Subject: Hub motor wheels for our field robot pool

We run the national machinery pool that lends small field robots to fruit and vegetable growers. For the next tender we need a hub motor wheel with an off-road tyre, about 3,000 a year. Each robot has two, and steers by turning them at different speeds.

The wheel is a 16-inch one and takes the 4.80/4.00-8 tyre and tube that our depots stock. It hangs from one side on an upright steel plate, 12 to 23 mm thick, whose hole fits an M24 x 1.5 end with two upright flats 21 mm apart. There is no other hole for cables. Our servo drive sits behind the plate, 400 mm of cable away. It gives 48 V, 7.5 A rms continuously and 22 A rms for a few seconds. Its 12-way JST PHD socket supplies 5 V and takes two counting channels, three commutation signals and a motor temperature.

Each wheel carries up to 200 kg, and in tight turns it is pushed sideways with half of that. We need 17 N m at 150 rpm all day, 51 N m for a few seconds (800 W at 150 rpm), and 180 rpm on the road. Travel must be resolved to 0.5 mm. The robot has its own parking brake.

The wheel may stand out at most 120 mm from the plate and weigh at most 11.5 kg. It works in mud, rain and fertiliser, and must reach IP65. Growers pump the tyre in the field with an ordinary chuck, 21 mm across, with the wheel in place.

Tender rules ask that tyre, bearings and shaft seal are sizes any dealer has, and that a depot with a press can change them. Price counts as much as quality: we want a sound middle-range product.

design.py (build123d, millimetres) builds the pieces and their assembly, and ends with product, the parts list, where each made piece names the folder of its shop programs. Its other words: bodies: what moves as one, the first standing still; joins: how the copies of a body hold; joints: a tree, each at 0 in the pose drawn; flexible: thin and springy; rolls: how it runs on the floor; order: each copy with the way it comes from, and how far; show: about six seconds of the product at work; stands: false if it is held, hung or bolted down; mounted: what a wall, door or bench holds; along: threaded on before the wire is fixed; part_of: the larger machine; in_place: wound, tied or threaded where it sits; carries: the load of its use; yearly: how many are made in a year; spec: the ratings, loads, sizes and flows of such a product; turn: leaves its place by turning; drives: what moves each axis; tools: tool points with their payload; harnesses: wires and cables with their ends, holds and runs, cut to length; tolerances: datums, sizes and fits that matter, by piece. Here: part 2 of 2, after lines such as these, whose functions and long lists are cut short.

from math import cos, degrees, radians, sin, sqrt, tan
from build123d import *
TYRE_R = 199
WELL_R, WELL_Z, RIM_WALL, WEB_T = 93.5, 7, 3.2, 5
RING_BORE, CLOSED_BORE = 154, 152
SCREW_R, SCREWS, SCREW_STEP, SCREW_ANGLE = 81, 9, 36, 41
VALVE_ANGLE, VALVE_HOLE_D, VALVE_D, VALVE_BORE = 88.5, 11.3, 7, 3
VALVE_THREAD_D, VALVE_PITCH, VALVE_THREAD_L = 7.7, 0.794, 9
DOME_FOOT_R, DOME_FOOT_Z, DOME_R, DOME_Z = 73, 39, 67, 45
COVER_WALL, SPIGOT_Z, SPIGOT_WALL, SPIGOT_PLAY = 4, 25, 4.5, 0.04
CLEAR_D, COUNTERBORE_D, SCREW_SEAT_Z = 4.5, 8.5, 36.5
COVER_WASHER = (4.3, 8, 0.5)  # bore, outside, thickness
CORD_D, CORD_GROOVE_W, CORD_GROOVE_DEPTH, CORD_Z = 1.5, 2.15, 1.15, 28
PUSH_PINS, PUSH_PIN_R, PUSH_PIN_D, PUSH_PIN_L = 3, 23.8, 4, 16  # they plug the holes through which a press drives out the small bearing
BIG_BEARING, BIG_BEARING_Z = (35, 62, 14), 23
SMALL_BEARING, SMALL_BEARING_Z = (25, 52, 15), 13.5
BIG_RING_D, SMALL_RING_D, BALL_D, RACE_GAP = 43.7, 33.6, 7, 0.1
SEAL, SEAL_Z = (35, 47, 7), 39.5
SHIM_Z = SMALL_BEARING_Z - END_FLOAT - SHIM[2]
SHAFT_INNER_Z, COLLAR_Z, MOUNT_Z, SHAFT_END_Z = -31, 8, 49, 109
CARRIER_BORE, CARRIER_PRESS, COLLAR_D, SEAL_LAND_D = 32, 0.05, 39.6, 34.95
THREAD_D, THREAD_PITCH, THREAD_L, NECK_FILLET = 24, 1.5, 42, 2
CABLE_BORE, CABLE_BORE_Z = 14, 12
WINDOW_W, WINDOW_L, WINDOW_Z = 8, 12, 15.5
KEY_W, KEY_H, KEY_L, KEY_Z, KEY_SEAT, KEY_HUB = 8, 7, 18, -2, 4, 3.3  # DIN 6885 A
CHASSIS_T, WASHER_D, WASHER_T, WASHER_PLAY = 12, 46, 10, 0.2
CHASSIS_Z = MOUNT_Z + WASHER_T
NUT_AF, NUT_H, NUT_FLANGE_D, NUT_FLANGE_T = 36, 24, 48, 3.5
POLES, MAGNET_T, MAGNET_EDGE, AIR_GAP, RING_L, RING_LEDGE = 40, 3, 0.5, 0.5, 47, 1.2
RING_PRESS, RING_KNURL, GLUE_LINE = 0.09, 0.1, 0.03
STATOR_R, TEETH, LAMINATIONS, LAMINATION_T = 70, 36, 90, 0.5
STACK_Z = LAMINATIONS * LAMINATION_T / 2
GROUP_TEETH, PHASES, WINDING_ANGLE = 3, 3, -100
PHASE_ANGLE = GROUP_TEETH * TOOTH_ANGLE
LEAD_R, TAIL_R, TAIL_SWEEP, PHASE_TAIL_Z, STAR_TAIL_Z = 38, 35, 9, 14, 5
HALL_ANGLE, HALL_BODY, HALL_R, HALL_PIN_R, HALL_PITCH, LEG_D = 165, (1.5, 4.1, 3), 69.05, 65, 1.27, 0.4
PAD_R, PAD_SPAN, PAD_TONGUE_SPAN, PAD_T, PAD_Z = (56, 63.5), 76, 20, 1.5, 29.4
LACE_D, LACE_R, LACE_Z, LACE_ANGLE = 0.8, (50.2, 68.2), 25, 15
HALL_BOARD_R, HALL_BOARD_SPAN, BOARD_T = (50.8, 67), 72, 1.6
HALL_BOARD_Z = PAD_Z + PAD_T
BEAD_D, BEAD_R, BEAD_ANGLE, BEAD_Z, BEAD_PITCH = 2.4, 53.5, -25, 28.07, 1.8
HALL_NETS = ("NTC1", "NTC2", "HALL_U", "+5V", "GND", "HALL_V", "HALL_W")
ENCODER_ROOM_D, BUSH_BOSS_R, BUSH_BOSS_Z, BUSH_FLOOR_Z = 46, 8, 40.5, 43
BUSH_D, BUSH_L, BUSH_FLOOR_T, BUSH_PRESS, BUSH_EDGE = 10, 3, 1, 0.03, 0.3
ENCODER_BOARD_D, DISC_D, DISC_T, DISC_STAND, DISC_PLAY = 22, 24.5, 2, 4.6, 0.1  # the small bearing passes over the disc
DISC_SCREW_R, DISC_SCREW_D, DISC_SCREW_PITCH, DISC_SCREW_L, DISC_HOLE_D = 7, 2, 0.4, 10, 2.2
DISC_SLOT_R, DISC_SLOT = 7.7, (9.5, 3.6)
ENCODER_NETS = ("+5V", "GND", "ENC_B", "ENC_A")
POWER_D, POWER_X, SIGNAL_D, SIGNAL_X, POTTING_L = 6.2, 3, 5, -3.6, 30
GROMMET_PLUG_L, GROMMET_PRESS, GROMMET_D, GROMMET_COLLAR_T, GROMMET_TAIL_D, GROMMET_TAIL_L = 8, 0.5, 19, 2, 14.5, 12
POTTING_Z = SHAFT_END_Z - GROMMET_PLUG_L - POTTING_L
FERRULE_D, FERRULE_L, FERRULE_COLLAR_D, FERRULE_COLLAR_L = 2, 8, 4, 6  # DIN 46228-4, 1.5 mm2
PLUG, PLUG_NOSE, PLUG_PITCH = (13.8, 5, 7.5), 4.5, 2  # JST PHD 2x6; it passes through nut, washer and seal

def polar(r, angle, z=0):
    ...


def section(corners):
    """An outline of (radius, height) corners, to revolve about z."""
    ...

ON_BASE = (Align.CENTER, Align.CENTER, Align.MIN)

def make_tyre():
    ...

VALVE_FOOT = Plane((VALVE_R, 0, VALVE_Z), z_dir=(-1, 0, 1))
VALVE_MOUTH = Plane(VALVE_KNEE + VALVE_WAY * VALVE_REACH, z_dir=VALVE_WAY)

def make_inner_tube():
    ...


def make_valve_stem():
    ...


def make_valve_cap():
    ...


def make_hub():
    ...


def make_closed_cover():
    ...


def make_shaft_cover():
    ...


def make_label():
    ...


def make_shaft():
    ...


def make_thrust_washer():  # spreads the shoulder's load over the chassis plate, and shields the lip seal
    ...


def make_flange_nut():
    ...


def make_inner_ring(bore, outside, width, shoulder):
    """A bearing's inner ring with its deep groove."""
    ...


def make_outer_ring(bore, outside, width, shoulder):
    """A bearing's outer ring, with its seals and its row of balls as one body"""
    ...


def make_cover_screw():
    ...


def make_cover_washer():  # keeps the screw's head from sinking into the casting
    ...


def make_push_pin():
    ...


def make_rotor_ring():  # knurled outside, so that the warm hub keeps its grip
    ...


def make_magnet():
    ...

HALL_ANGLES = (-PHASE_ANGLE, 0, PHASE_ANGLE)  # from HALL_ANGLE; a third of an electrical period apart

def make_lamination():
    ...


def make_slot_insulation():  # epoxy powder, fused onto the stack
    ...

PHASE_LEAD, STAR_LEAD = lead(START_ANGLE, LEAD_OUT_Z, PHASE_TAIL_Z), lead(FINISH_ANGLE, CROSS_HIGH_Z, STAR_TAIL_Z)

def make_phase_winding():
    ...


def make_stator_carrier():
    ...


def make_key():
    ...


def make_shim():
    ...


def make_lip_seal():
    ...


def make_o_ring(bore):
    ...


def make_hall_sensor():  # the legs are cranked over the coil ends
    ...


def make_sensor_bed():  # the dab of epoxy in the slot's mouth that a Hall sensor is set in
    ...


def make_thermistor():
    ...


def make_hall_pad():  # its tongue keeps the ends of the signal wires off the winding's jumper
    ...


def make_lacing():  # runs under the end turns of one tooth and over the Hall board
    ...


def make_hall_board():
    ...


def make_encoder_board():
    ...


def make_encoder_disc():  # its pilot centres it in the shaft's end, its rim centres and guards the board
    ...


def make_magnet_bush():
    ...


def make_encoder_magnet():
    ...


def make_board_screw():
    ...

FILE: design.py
def cable_holes():
    with BuildSketch(mode=Mode.PRIVATE) as holes:
        for x, d in ((POWER_X, POWER_D), (SIGNAL_X, SIGNAL_D)):
            with Locations((x, 0)):
                Circle(d / 2)
    return holes.sketch


def make_cable_grommet():  # dams the potting, spaces the cables and keeps them off the shaft's edge
    plug = (CABLE_BORE + GROMMET_PRESS) / 2
    with BuildPart() as grommet:
        revolve(section([(0, -GROMMET_PLUG_L), (plug - 0.3, -GROMMET_PLUG_L), (plug, 1 - GROMMET_PLUG_L), (plug, 0), (GROMMET_D / 2, 0),
                         (GROMMET_D / 2, GROMMET_COLLAR_T, 1), (GROMMET_TAIL_D / 2, GROMMET_TAIL_L, 0.5), (0, GROMMET_TAIL_L)]), Axis.Z)
        extrude(cable_holes(), amount=GROMMET_TAIL_L, both=True, mode=Mode.SUBTRACT)
    return grommet.part


def make_potting():  # stands on the grommet, seals the shaft's bore and grips both cables
    with BuildPart() as potting:
        Cylinder(CABLE_BORE / 2 - 0.02, POTTING_L, align=ON_BASE)
        extrude(cable_holes(), amount=POTTING_L, mode=Mode.SUBTRACT)
    return potting.part


def make_ferrule():
    with BuildPart() as ferrule:
        Cylinder(FERRULE_COLLAR_D / 2, FERRULE_COLLAR_L, align=ON_BASE)
        chamfer(ferrule.edges().sort_by(Axis.Z)[-1], 0.8)
        Cylinder(FERRULE_D / 2, FERRULE_COLLAR_L + FERRULE_L, align=ON_BASE)
    return ferrule.part


def make_signal_plug():
    width, height, length = PLUG
    with BuildPart() as plug:
        Box(width, height, length - PLUG_NOSE, align=ON_BASE)
        Box(width - 1, height - 1, length, align=ON_BASE)
        with Locations((0, height / 2 - 0.5)), GridLocations(4 * PLUG_PITCH, 1, 2, 1):  # two ribs key it
            Box(1, 1, length, align=ON_BASE)
        with BuildSketch(Plane.XY.offset(length)), GridLocations(PLUG_PITCH, PLUG_PITCH, 6, 2):
            Rectangle(0.9, 0.9)
        extrude(amount=-PLUG_NOSE, mode=Mode.SUBTRACT)
    return plug.part


# Frames on the wheel's axis, z toward the closed cover or toward the shaft's end
CLOSED_SIDE = Location((0, 0, TYRE_R), (90, 0, 0))
SHAFT_SIDE = Location((0, 0, TYRE_R), (-90, 0, 0))
VALVE_SIDE = CLOSED_SIDE * Rot(Z=VALVE_ANGLE)
HALL_SIDE = SHAFT_SIDE * Rot(Z=HALL_ANGLE)
ENCODER_BOARD_Z = DISC_STAND - SHAFT_INNER_Z
SCREW_SEATS = [side * Pos(polar(SCREW_R, (k + 2) * SCREW_STEP, SCREW_SEAT_Z))
               for side in (CLOSED_SIDE * Rot(Z=SCREW_ANGLE), SHAFT_SIDE * Rot(Z=-SCREW_ANGLE)) for k in range(SCREWS)]
PLUG_AT, POWER_TAIL_AT = (-22, 524, PLUG[1] / 2), (10, 474, POWER_D / 2)
FERRULES_AT = [(POWER_TAIL_AT[0] + 10 * k, PLUG_AT[1], FERRULE_COLLAR_D / 2) for k in (-1, 0, 1)]

if __name__ == "__main__":
    lamination, winding, magnet = make_lamination(), make_phase_winding(), make_magnet()
    sensor_bed, sensor = make_sensor_bed(), make_hall_sensor()
    cover_washer, push_pin = make_cover_washer(), make_push_pin()
    cover_screw, board_screw, lacing, ferrule = make_cover_screw(), make_board_screw(), make_lacing(), make_ferrule()
    assembly = Compound(children=[
        SHAFT_SIDE * make_shaft(),  # Shaft-1
        SHAFT_SIDE * Location((0, KEY_SEAT - CARRIER_BORE / 2, KEY_Z), (90, 0, 0)) * make_key(),  # Key-1
        SHAFT_SIDE * make_stator_carrier(),  # Stator carrier-1
        *[SHAFT_SIDE * Pos(Z=k * LAMINATION_T - STACK_Z) * lamination for k in range(LAMINATIONS)],  # Lamination
        SHAFT_SIDE * make_slot_insulation(),  # Slot insulation-1
        *[SHAFT_SIDE * Rot(Z=WINDING_ANGLE + k * PHASE_ANGLE) * winding for k in range(PHASES)],  # Phase winding
        *[HALL_SIDE * Rot(Z=a) * Pos(Z=STACK_Z) * sensor_bed for a in HALL_ANGLES],  # Sensor bed
        *[HALL_SIDE * Rot(Z=a) * Pos(HALL_R, 0, STACK_Z) * sensor for a in HALL_ANGLES],  # Hall sensor
        HALL_SIDE * Rot(Z=BEAD_ANGLE) * Pos(BEAD_R, 0, BEAD_Z) * make_thermistor(),  # Thermistor-1
        HALL_SIDE * Pos(Z=PAD_Z) * make_hall_pad(),  # Hall pad-1
        HALL_SIDE * Pos(Z=HALL_BOARD_Z) * make_hall_board(),  # Hall board-1
        *[HALL_SIDE * Rot(Z=side * LACE_ANGLE) * lacing for side in (1, -1)],  # Lacing
        CLOSED_SIDE * Pos(Z=SMALL_BEARING_Z) * make_inner_ring(*SMALL_BEARING, SMALL_RING_D),  # Small bearing inner-1
        CLOSED_SIDE * Pos(Z=SHIM_Z) * make_shim(),  # Shim-1
        CLOSED_SIDE * Pos(Z=-SHAFT_INNER_Z) * make_encoder_disc(),  # Encoder disc-1
        CLOSED_SIDE * Pos(Z=ENCODER_BOARD_Z) * make_encoder_board(),  # Encoder board-1
        *[CLOSED_SIDE * Pos(0, side * DISC_SCREW_R, ENCODER_BOARD_Z + BOARD_T) * board_screw for side in (1, -1)],  # Board screw
        SHAFT_SIDE * Pos(Z=BIG_BEARING_Z) * make_inner_ring(*BIG_BEARING, BIG_RING_D),  # Big bearing inner-1
        SHAFT_SIDE * Pos(Z=SHAFT_END_Z) * make_cable_grommet(),  # Cable grommet-1
        SHAFT_SIDE * Pos(Z=POTTING_Z) * make_potting(),  # Potting-1
        SHAFT_SIDE * Pos(Z=MOUNT_Z + WASHER_T / 2) * make_thrust_washer(),  # Thrust washer-1
        SHAFT_SIDE * Pos(Z=CHASSIS_Z + CHASSIS_T) * make_flange_nut(),  # Flange nut-1
        Location(PLUG_AT, (-90, 0, 180)) * make_signal_plug(),  # Signal plug-1
        *[Location(at, (-90, 0, 0)) * ferrule for at in FERRULES_AT],  # Ferrule
        CLOSED_SIDE * Rot(Z=SCREW_ANGLE) * make_hub(),  # Hub-1
        SHAFT_SIDE * make_rotor_ring(),  # Rotor ring-1
        *[CLOSED_SIDE * Rot(Z=k * 360 / POLES) * magnet for k in range(0, POLES, 2)],  # North magnet
        *[CLOSED_SIDE * Rot(Z=k * 360 / POLES) * magnet for k in range(1, POLES, 2)],  # South magnet
        CLOSED_SIDE * Rot(Z=SCREW_ANGLE) * make_closed_cover(),  # Closed cover-1
        CLOSED_SIDE * Pos(Z=CORD_Z) * make_o_ring(CLOSED_BORE),  # Closed cover O-ring-1
        CLOSED_SIDE * Pos(Z=SMALL_BEARING_Z) * make_outer_ring(*SMALL_BEARING, SMALL_RING_D),  # Small bearing outer-1
        SHAFT_SIDE * Pos(Z=-BUSH_FLOOR_Z) * make_magnet_bush(),  # Magnet bush-1
        SHAFT_SIDE * Pos(Z=BUSH_FLOOR_T - BUSH_FLOOR_Z) * make_encoder_magnet(),  # Encoder magnet-1
        *[CLOSED_SIDE * Rot(Z=SCREW_ANGLE + k * 360 / PUSH_PINS) * Pos(PUSH_PIN_R, 0, DOME_Z - PUSH_PIN_L) * push_pin
          for k in range(PUSH_PINS)],  # Push-out pin
        CLOSED_SIDE * Pos(Z=DOME_Z) * make_label(),  # Label-1
        SHAFT_SIDE * Rot(Z=-SCREW_ANGLE) * make_shaft_cover(),  # Shaft cover-1
        SHAFT_SIDE * Pos(Z=CORD_Z) * make_o_ring(RING_BORE),  # Shaft cover O-ring-1
        SHAFT_SIDE * Pos(Z=BIG_BEARING_Z) * make_outer_ring(*BIG_BEARING, BIG_RING_D),  # Big bearing outer-1
        SHAFT_SIDE * Pos(Z=SEAL_Z) * make_lip_seal(),  # Lip seal-1
        *[seat * cover_washer for seat in SCREW_SEATS],  # Cover washer
        *[seat * Pos(Z=COVER_WASHER[2]) * cover_screw for seat in SCREW_SEATS],  # Cover screw
        VALVE_SIDE * make_inner_tube(),  # Inner tube-1
        VALVE_SIDE * make_valve_stem(),  # Valve stem-1
        VALVE_SIDE * VALVE_MOUTH.offset(-VALVE_THREAD_L).location * make_valve_cap(),  # Valve cap-1
        CLOSED_SIDE * make_tyre(),  # Tyre-1
    ])


def copies(name, count, first=1):
    return [f"{name}-{k}" for k in range(first, first + count)]


def point(*place, turn=0):
    """A place on the stator, in the product's frame."""
    return [round(v, 2) for v in (SHAFT_SIDE * Rot(Z=turn) * Pos(*place)).position]


def way(*direction, turn=0):
    return [round(a - b, 2) for a, b in zip(point(*direction, turn=turn), point(0, 0, 0))]


def joint_on(phase, corners):
    turn = WINDING_ANGLE + phase * PHASE_ANGLE
    return {"on": f"Phase winding-{phase + 1}", "by": "solder", "at": point(corners[-1], turn=turn),
            "out": way((corners[-1] - corners[-2]).normalized(), turn=turn)}


def hanging(x):
    """A cable's way from the floor up to the shaft's end."""
    return [[x, 400, 10], [x, 330, 45], [x, 265, 110], [x, 195, 178]]


def put(names, side, travel):
    return {"put": [names] if isinstance(names, str) else names, "from": side, "travel": travel}


def thread(male, d, pitch, start, end):
    return [{"male": male, "d": d, "pitch": pitch, "from": list(start), "to": list(end)}]


def fits(*seats):
    """A piece's toleranced seats, each as (diameter, height, band)."""
    return {"features": [{"at": [d / 2, 0, height], "size": band} for d, height, band in seats]}


def spigot_lands(bore):
    """A spigot's seats on both sides of its O-ring."""
    return [(bore - SPIGOT_PLAY, CORD_Z + side * CORD_GROOVE_W, PLUS_BAND) for side in (1, -1)]


INBOARD, OUTBOARD = [0, 1, 0], [0, -1, 0]
STACK, WINDINGS, SENSORS = copies("Lamination", LAMINATIONS), copies("Phase winding", PHASES), copies("Hall sensor", PHASES)
MAGNETS = [f"{pole} magnet-{k + 1}" for k in range(POLES // 2) for pole in ("North", "South")]
FERRULES, SENSOR_BEDS = copies("Ferrule", PHASES), copies("Sensor bed", PHASES)
PHASE_COLOURS, RATED_AMPS = {"U": "yellow", "V": "green", "W": "blue"}, 7.5
SIGNALS = {"ENC_A": (1, "purple"), "ENC_B": (3, "white"), "NTC1": (5, "brown"), "NTC2": (6, "grey"), "HALL_V": (7, "green"),
           "HALL_W": (8, "blue"), "HALL_U": (9, "yellow"), "+5V": (11, "red"), "GND": (12, "black")}
LEAD_L, TAIL_L, STRIP_Z, GRIP_Z = 505, 50, 42, POTTING_Z + POTTING_L / 2
PAYLOAD_KG = 200
PLUS_BAND = [0, 0.04]  # IT7, upward from the size as drawn
VALVE_HOLE, VALVE_END = VALVE_SIDE * VALVE_FOOT.offset(RIM_WALL / 2).location, VALVE_SIDE * VALVE_MOUTH.location
VALVE_PLANE = VALVE_HOLE.z_axis.direction.cross(VALVE_END.z_axis.direction).normalized()
VALVE_HOOK = Axis(VALVE_HOLE.position + VALVE_PLANE.cross(VALVE_HOLE.z_axis.direction) * 18.5, -VALVE_PLANE)
TUBE = "inner tube 4.80/4.00-8 with bent metal valve"
BEARING_6007 = "deep-groove ball bearing 6007-2RS C3, 35x62x14"
ARC_MAGNET = "NdFeB N42SH arc magnet 45 x 11.3 x 3, width -0.03/-0.08"
BLACK = "#1c1c20 paint"

# Supply, from the vehicle's servo drive, which also has the fuse, the contactor and the stop button:
#   phases U, V, W: 48 V, 7.5 A rated and 22 A for seconds, by the power cable to the three windings in star
#   +5 V: 60 mA at most, by the signal cable to the Hall board and the encoder board
#   back to the drive by the signal cable: Hall U, V, W; encoder A, B; both ends of the thermistor
# The drive brakes the wheel electrically. No wire crosses the joint.
harnesses = [
    {"name": "Star point", "after": "Phase winding-3",
     "ends": {**{net: joint_on(k, STAR_LEAD) for k, net in enumerate(PHASE_COLOURS)},
              "star": {"by": "splice", "at": point(polar(30, 308, STAR_TAIL_Z)), "along": way(polar(1, 40))}},
     "holds": {"lace": {"by": "glue", "on": "Stator carrier-1", "at": point(polar(30, 282, 1.5)), "along": way(polar(1, 12))}},
     "runs": [["U", 49, point(polar(28, 240, 2)), "lace"], ["V", 33, point(polar(30.5, 252, 4)), "lace"], ["W", 18, "lace"],
              {"via": ["lace", 14, "star"], "cover": "white sleeve"}],
     "wires": [["STAR", f"{net}.1", "star.1", "AWG16 PTFE white", RATED_AMPS] for net in PHASE_COLOURS]},
    {"name": "Power", "after": "Lacing-2",
     "ends": {**{net: joint_on(k, PHASE_LEAD) for k, net in enumerate(PHASE_COLOURS)},
              "jacket": {"by": "strip", "at": point(POWER_X, 0, STRIP_Z), "along": INBOARD},
              "drive": {"by": "strip", "at": list(POWER_TAIL_AT), "along": INBOARD},
              **{f"drive {net}": {"drawn": end, "on": end, "by": "ferrule", "at": list(at), "out": OUTBOARD}
                 for net, end, at in zip(PHASE_COLOURS, FERRULES, FERRULES_AT)}},
     "holds": {"seal": {"by": "Potting-1", "at": point(POWER_X, 0, GRIP_Z), "along": INBOARD, "after": "Potting-1"},
               "window": {"by": "glue", "on": "Shaft-1", "at": point(16, 0, WINDOW_Z - 1), "along": way(1, 0, 0)}},
     "runs": [["drive", LEAD_L - TAIL_L, *hanging(POWER_X + 1), "seal", GRIP_Z - STRIP_Z + 0.2, "jacket"],
              {"via": ["jacket", 35.5, "window"], "cover": "white sleeve"},
              *[["drive", TAIL_L + 2 * (net != "V"), f"drive {net}"] for net in PHASE_COLOURS],
              {"via": ["window", 55, point(polar(27.5, -30, 17.5)), point(polar(27, -60, 17)), "U"], "cover": "white sleeve"},
              {"via": ["window", 42, point(polar(30, -25, 12)), "V"], "cover": "white sleeve"},
              {"via": ["window", 30, "W"], "cover": "white sleeve"}],
     "wires": [[net, f"{strip}.{k + 1}", f"{end}.1", f"1.5 mm2 PTFE {colour}", RATED_AMPS]
               for k, (net, colour) in enumerate(PHASE_COLOURS.items()) for strip, end in (("jacket", net), ("drive", f"drive {net}"))],
     "cables": [{"kind": "3x1.5 PTFE cable with PUR jacket", "d": POWER_D, "from": "drive", "to": "jacket",
                 "cores": [[net, str(k + 1), str(k + 1), colour, RATED_AMPS] for k, (net, colour) in enumerate(PHASE_COLOURS.items())]}]},
    {"name": "Signal", "after": "Lacing-2",
     "ends": {"hall": {"board": "Hall board-1", "ref": "J1"},
              "encoder": {"board": "Encoder board-1", "ref": "J1", "out": INBOARD},
              "jacket": {"by": "strip", "at": point(SIGNAL_X, 0, STRIP_Z), "along": INBOARD},
              "drive": {"drawn": "Signal plug-1", "on": "Signal plug-1", "by": "JST PHD 2x6", "at": list(PLUG_AT), "out": OUTBOARD,
                        "row": [1, 0, 0], "fitted_in_place": True}},
     "holds": {"seal": {"by": "Potting-1", "at": point(SIGNAL_X, 0, GRIP_Z), "along": INBOARD, "after": "Potting-1"},
               "window": {"by": "glue", "on": "Shaft-1", "at": point(-17, 0, WINDOW_Z), "along": way(1, 0, 0)},
               "fork": {"at": point(-26, 0, WINDOW_Z), "along": way(1, 0, 0)},
               "slack": {"by": "glue", "on": "Stator carrier-1", "at": point(-21.5, 0, COLLAR_Z + 1.5), "along": way(1, 0, 0), "after": "Board screw-2"},
               "groove": {"by": "glue", "on": "Shaft-1", "at": point(-DISC_SLOT_R, 0, -17), "along": INBOARD, "after": "Board screw-2"},
               "rim": {"by": "glue", "on": "Stator carrier-1", "at": point(polar(38.4, HALL_ANGLE, 20)), "along": INBOARD}},
     "runs": [["drive", LEAD_L, *hanging(SIGNAL_X - 1), "seal", GRIP_Z - STRIP_Z + 0.2, "jacket"],
              {"via": ["jacket", 35.5, "window", 9, "fork"], "cover": "white sleeve"},
              # the loop lets the encoder board be soldered before it is seated
              ["fork", 30, point(-33, -3, 15.5), point(-35, -5, 12), point(-30, -3, 9.5), "slack"],
              {"via": ["slack", 37, point(-10, 0, 6), "groove", 19, "encoder"], "cover": "white sleeve"},
              ["fork", 21, "rim", 33, point(polar(40, HALL_ANGLE, 33)), point(polar(48, HALL_ANGLE, 38)), "hall"]],
     "wires": [[net, f"jacket.{SIGNALS[net][0]}", f"{end}.{k + 1}", f"AWG28 PTFE {SIGNALS[net][1]}", 0.03]
               for end, nets in (("hall", HALL_NETS), ("encoder", ENCODER_NETS)) for k, net in enumerate(nets)],
     # the screen shares the plug's ground contact
     "cables": [{"kind": "9x0.08 screened PTFE cable with PUR jacket", "d": SIGNAL_D, "from": "drive", "to": "jacket",
                 "cores": [[net, str(pin), str(pin), colour, 0.06] for net, (pin, colour) in SIGNALS.items()]}]},
]

product = {
    "name": "16-inch hub servo motor wheel with off-road tyre",
    "yearly": 3000,
    "part_of": "farm robot",
    "pieces": {
        "Hub": {"folder": "hub", "material": "aluminium A380", "finish": BLACK},
        "Closed cover": {"folder": "closed_cover", "material": "aluminium A380", "finish": "#303036 paint"},
        "Shaft cover": {"folder": "shaft_cover", "material": "aluminium A380", "finish": "#303036 paint"},
        "Rotor ring": {"folder": "rotor_ring", "material": "mild steel S235", "finish": "zinc steel"},
        "Shaft": {"folder": "shaft", "material": "alloy steel 42CrMo4", "finish": "black zinc steel"},
        "Thrust washer": {"folder": "thrust_washer", "material": "alloy steel 42CrMo4", "finish": "black zinc steel"},
        "Cable grommet": {"folder": "cable_grommet", "material": "rubber EPDM", "finish": "black rubber"},
        "Stator carrier": {"folder": "stator_carrier", "material": "aluminium A380", "finish": "aluminium"},
        "Lamination": {"folder": "lamination", "material": "electrical steel M400-50A", "finish": "steel"},
        "Phase winding": {"folder": "phase_winding", "material": "copper", "finish": "copper", "flexible": True},  # enamelled wire
        "Hall pad": {"folder": "hall_pad", "material": "silicone", "finish": "white rubber"},
        "Hall board": {"folder": "hall_board", "material": "FR4", "finish": "green plastic"},
        "Encoder board": {"folder": "encoder_board", "material": "FR4", "finish": "green plastic"},
        "Encoder disc": {"folder": "encoder_disc", "material": "PA6-GF30", "finish": "black plastic"},
        "Magnet bush": {"folder": "magnet_bush", "material": "brass C360", "finish": "brass"},
        "Label": {"folder": "label", "material": "PET", "finish": "#dde2f0 plastic"},
        "Tyre": {"bought": "pneumatic tyre 4.80/4.00-8, 4 ply, stud tread", "material": "rubber NR", "finish": "#383a44 rubber"},  # 2.5 bar
        "Inner tube": {"bought": TUBE, "material": "rubber", "finish": "black rubber"},
        "Valve stem": {"bought": TUBE, "material": "brass C360", "finish": "brass",  # with its sprung core
                       "threads": thread(True, VALVE_THREAD_D, VALVE_PITCH, VALVE_MOUTH.offset(-VALVE_THREAD_L).origin, VALVE_MOUTH.origin)},
        "Valve cap": {"bought": "tyre valve cap 8V1", "material": "PP", "finish": "black plastic",
                      "threads": thread(False, VALVE_THREAD_D, VALVE_PITCH, (0, 0, 0), (0, 0, VALVE_THREAD_L))},
        "North magnet": {"bought": f"{ARC_MAGNET}, north inside", "material": "steel", "finish": "nickel", "grams": 11.3},
        "South magnet": {"bought": f"{ARC_MAGNET}, south inside", "material": "steel", "finish": "nickel", "grams": 11.3},
        "Encoder magnet": {"bought": "MAGNET 6x2.5"},  # magnetised across its diameter
        "Slot insulation": {"bought": "epoxy resin powder, class F, fused on", "material": "resin", "finish": "#3f8f5a plastic", "grams": 34},
        "Sensor bed": {"bought": "two-part epoxy resin, class F", "material": "resin", "finish": "#c9b98a plastic", "grams": 0.1},
        "Potting": {"bought": "polyurethane potting resin", "material": "resin", "finish": "black plastic", "grams": 1},
        "Hall sensor": {"bought": "Hall latch SS41F, TO-92S, 5 V", "finish": "black plastic", "grams": 0.1},
        "Thermistor": {"bought": "NTC thermistor 10k B3950, epoxy bead", "finish": "black plastic", "grams": 0.1},
        "Lacing": {"bought": "polyester lacing cord 0.8", "material": "twine", "finish": "white fabric", "flexible": True},
        # both bearings are sealed, 2RS, with C3 clearance
        "Big bearing inner": {"bought": BEARING_6007, "material": "bearing steel 100Cr6", "finish": "steel", "grams": 55},
        "Big bearing outer": {"bought": BEARING_6007, "material": "bearing steel 100Cr6", "finish": "steel", "grams": 105},
        "Small bearing inner": {"bought": "BEARING 6205"},
        "Small bearing outer": {"bought": "BEARING 6205"},
        "Lip seal": {"bought": "radial shaft seal TC 35x47x7 NBR", "material": "rubber NBR", "finish": "black rubber", "grams": 9},
        "Closed cover O-ring": {"bought": "ORING 149x1.5"},
        "Shaft cover O-ring": {"bought": "ORING 151x1.5"},
        "Shim": {"bought": "shim washer 25x32x0.5", "material": "spring steel", "finish": "steel"},
        "Key": {"bought": "parallel key DIN 6885 A 8x7x18", "material": "steel C45", "finish": "steel"},
        # all screws go in with locking compound
        # At 3.4 N m, or 5.0 kN, and with flange sealant on the joint faces, the cover screws keep the covers from slipping in a skid turn.
        "Cover screw": {"bought": "ISO4762 M4x16 10.9", "finish": "zinc steel"},
        "Cover washer": {"bought": "hardened plain washer 4.3x8x0.5", "material": "steel", "finish": "zinc steel"},
        "Push-out pin": {"bought": "hardened dowel pin 4x16", "material": "bearing steel 100Cr6", "finish": "steel"},
        "Board screw": {"bought": "ISO7045 M2x10", "finish": "stainless steel"},
        "Flange nut": {"bought": "self-locking flange nut M24x1.5, class 10", "material": "steel", "finish": "zinc steel",
                       "threads": thread(False, THREAD_D, THREAD_PITCH, (0, 0, 0), (0, 0, NUT_H))},
        "Ferrule": {"bought": "insulated wire-end ferrule 1.5 mm2 DIN 46228-4", "material": "copper", "finish": "tin", "grams": 0.1},
        "Signal plug": {"bought": "JST PHD 2x6 plug with crimp contacts", "material": "PA6", "finish": "white plastic", "grams": 0.7},
    },
    "bodies": {
        "stator": ["Shaft-1"],
        "wheel": ["Hub-1", "Rotor ring-1", *MAGNETS, "Closed cover-1", "Closed cover O-ring-1", "Small bearing outer-1",
                  "Magnet bush-1", "Encoder magnet-1", "Label-1", "Shaft cover-1", "Shaft cover O-ring-1", "Big bearing outer-1", "Lip seal-1",
                  *copies("Push-out pin", PUSH_PINS), *copies("Cover washer", 2 * SCREWS),
                  *copies("Cover screw", 2 * SCREWS), "Inner tube-1", "Valve stem-1", "Valve cap-1", "Tyre-1"],
    },
    "joins": [
        ["Stator carrier-1", "Shaft-1", "press"],
        [STACK[-1], STACK[-2], "press"],  # by its pegs, as every sheet is to the one before
        *[[sheet, "Stator carrier-1", "glue"] for sheet in STACK],  # one film of retaining compound under the whole core
        ["Slot insulation-1", STACK[-1], "glue"],  # fused to every sheet
        *[[phase, "Slot insulation-1", "glue"] for phase in WINDINGS],  # dipped in varnish and baked
        *[[sensor, "Hall board-1", "solder"] for sensor in (*SENSORS, "Thermistor-1")],
        *[[bed, "Slot insulation-1", "glue"] for bed in SENSOR_BEDS],
        *[[sensor, bed, "glue"] for sensor, bed in zip(SENSORS, SENSOR_BEDS)],
        *[[cord, "Hall board-1", "tie"] for cord in copies("Lacing", 2)],
        ["Lacing-1", "Phase winding-1", "tie"],
        ["Lacing-2", "Phase winding-3", "tie"],
        ["Hall board-1", "Hall pad-1", "glue"],
        ["Cable grommet-1", "Shaft-1", "press"],
        ["Potting-1", "Shaft-1", "glue"],
        ["Rotor ring-1", "Hub-1", "press"],  # shrunk onto the knurl
        *[[pole, "Rotor ring-1", "glue"] for pole in MAGNETS],
        # medium-strength retaining compound, which a press breaks cold, keeps the outer rings from creeping when the warm covers lose their grip
        *[[ring, cover, how] for ring, cover in (("Small bearing outer-1", "Closed cover-1"), ("Big bearing outer-1", "Shaft cover-1"))
          for how in ("press", "glue")],
        ["Magnet bush-1", "Closed cover-1", "press"],
        ["Encoder magnet-1", "Magnet bush-1", "glue"],
        *[[pin, "Closed cover-1", "glue"] for pin in copies("Push-out pin", PUSH_PINS)],  # set in silicone sealant
        ["Label-1", "Closed cover-1", "glue"],
        ["Lip seal-1", "Shaft cover-1", "press"],
        ["Tyre-1", "Hub-1", "press"],  # the air seats its beads
    ],
    "joints": [{"name": "wheel", "type": "hinge", "on": "stator", "moves": "wheel", "at": [0, 0, TYRE_R], "axis": INBOARD}],
    "drives": [{"joint": "wheel", "by": ["Phase winding-1", "Rotor ring-1"], "rated": 17, "peak": 51, "speed": 1080, "brake": False}],  # at 6 and 18.5 A rms
    "tools": [{"on": "Shaft-1", "at": point(0, 0, CHASSIS_Z + CHASSIS_T / 2), "payload_kg": PAYLOAD_KG}],  # the vehicle's weight
    # The press fits stay tight in warm aluminium. The ring opens the hub's seats by 0.1 mm, so the spigots are held full.
    "tolerances": {
        "Hub": fits((RING_BORE, 0, "H7"), (CLOSED_BORE, CORD_Z, "H7")),
        "Rotor ring": fits((RING_BORE + RING_PRESS, 0, PLUS_BAND)),
        "Stator carrier": fits((CARRIER_BORE, KEY_Z, "H6")),
        "Shaft": fits((CARRIER_BORE + CARRIER_PRESS, KEY_Z, "js5")),
        "Shaft cover": fits(*spigot_lands(RING_BORE)),
        "Closed cover": fits(*spigot_lands(CLOSED_BORE), (BUSH_D, BUSH_FLOOR_Z - BUSH_L / 2, "H7")),
        "Magnet bush": fits((BUSH_D + BUSH_PRESS, BUSH_L / 2, "js6")),
    },
    "harnesses": harnesses,
    "order": [
        {"put": ["Stator carrier-1"]},
        # The die's last station presses each blank into the one before, so the core leaves the press as one pack.
        {"group": "core", "steps": [{"put": STACK[:1]}, *[put(sheet, INBOARD, 2) for sheet in STACK[1:]]]},
        put("@core", INBOARD, 60),
        {"put": ["Slot insulation-1"], "in_place": "poured"},  # sprayed on as powder and baked
        *[{"put": [phase], "in_place": "wound"} for phase in WINDINGS],
        {"group": "keyed shaft", "steps": [{"put": ["Shaft-1"]}, put("Key-1", [0, 0, 1], 20)]},
        put("@keyed shaft", INBOARD, 80),
        {"group": "sensor board", "steps": [{"put": ["Hall board-1"]}, put("Hall pad-1", OUTBOARD, 20),
                                            put([*SENSORS, "Thermistor-1"], OUTBOARD, 20)]},
        {"put": SENSOR_BEDS, "in_place": "poured"},
        put("@sensor board", INBOARD, 90),
        {"put": copies("Lacing", 2), "in_place": "tied"},
        put("Encoder disc-1", OUTBOARD, 20),
        put("Encoder board-1", OUTBOARD, 20),
        put(copies("Board screw", 2), OUTBOARD, 20),
        put("Cable grommet-1", INBOARD, 20),
        {"put": ["Potting-1"], "in_place": "poured"},  # by a nozzle through the window, with the shaft's end down
        {"group": "shaft side", "steps": [{"put": ["Shaft cover-1"]}, put(["Big bearing inner-1", "Big bearing outer-1"], OUTBOARD, 40),
                                          put("Shaft cover O-ring-1", OUTBOARD, 20)]},
        # The ring drops into the hub at 150 C, clear of the O-ring's seat. Once it is cold, a fixture sets every fifth magnet
        # on its pitch, and each of the others is laid against the last.
        {"group": "rotor", "steps": [{"put": ["Hub-1"]}, put("Rotor ring-1", INBOARD, 70), *[put(pole, INBOARD, 70) for pole in MAGNETS],
                                     put("@shaft side", INBOARD, 30), put(copies("Cover washer", SCREWS, SCREWS + 1), INBOARD, 30),
                                     put(copies("Cover screw", SCREWS, SCREWS + 1), INBOARD, 30)]},
        # A press lowers the rotor. Its bearing pilots it before the magnets reach the iron: first on a guide sleeve of the
        # journal's size, which is slipped over the shaft's threaded end, then on the journal, down to the collar.
        put("@rotor", INBOARD, 100),
        put("Lip seal-1", INBOARD, 80),
        put("Shim-1", OUTBOARD, 40),
        {"group": "closed side", "steps": [{"put": ["Closed cover-1"]}, put(copies("Push-out pin", PUSH_PINS), OUTBOARD, 30),
                                           put("Magnet bush-1", INBOARD, 40), put("Encoder magnet-1", INBOARD, 40),
                                           put(["Small bearing inner-1", "Small bearing outer-1"], INBOARD, 30),
                                           put("Closed cover O-ring-1", INBOARD, 30)]},
        put("@closed side", OUTBOARD, 50),  # cold: its bearing slides over the encoder onto the journal, and comes off the same way
        put(copies("Cover washer", SCREWS), OUTBOARD, 30),
        put(copies("Cover screw", SCREWS), OUTBOARD, 30),
        put("Label-1", OUTBOARD, 20),
        {**put(["Inner tube-1", "Valve stem-1"], list(-VALVE_HOLE.z_axis.direction), 25),  # the bent valve is hooked through its hole
         "turn": {"at": list(VALVE_HOOK.position), "axis": list(VALVE_HOOK.direction), "angle": 70}},
        put("Tyre-1", OUTBOARD, 110),  # levered through the well bead by bead, the tube between them
        put("Valve cap-1", list(VALVE_END.z_axis.direction), 30),
        put("Thrust washer-1", INBOARD, 60),
        put("Flange nut-1", INBOARD, 60),
        put(["Signal plug-1", *FERRULES], INBOARD, 30),  # crimped on
    ],
    "rolls": {"along": [1, 0, 0], "wheels": [["wheel", "Tyre-1"]], "driven_by": "wheel"},
    "show": [{"move": {"wheel": 120}, "seconds": 1.6}, {"move": {"wheel": 100}, "seconds": 0.6}, {"move": {"wheel": -120}, "seconds": 2.4},
             {"move": {"wheel": 0}, "seconds": 1.4}],
    "stands": False,
    "mounted": ["Thrust washer-1", "Flange nut-1"],  # on the two faces of the vehicle's chassis plate, 12 to 23 thick; nut at 300 N m
    "carries": [{"on": ["Tyre-1"], "newtons": round(PAYLOAD_KG * 9.81), "way": [0, 0, 1]}],
    # On 48 V: 197 rpm unloaded; 270 W rated; 800 W at the peak, 51 N m at 150 rpm, with 22 A rms advanced by 32 degrees.
    "spec": {"grams": 10220, "size": [2 * TYRE_R, None, 2 * TYRE_R], "volts": 48, "watts": 800, "ip": 65, "mates": [["Shaft-1", f"M{THREAD_D}x{THREAD_PITCH}"]],
             "loads": [{"joint": "wheel", "newton_metres": 51},
                       {"on": "Tyre-1", "newtons": round(PAYLOAD_KG * 9.81 / 2), "way": OUTBOARD, "at": [0, 0, 0]}]},  # skid steering
}
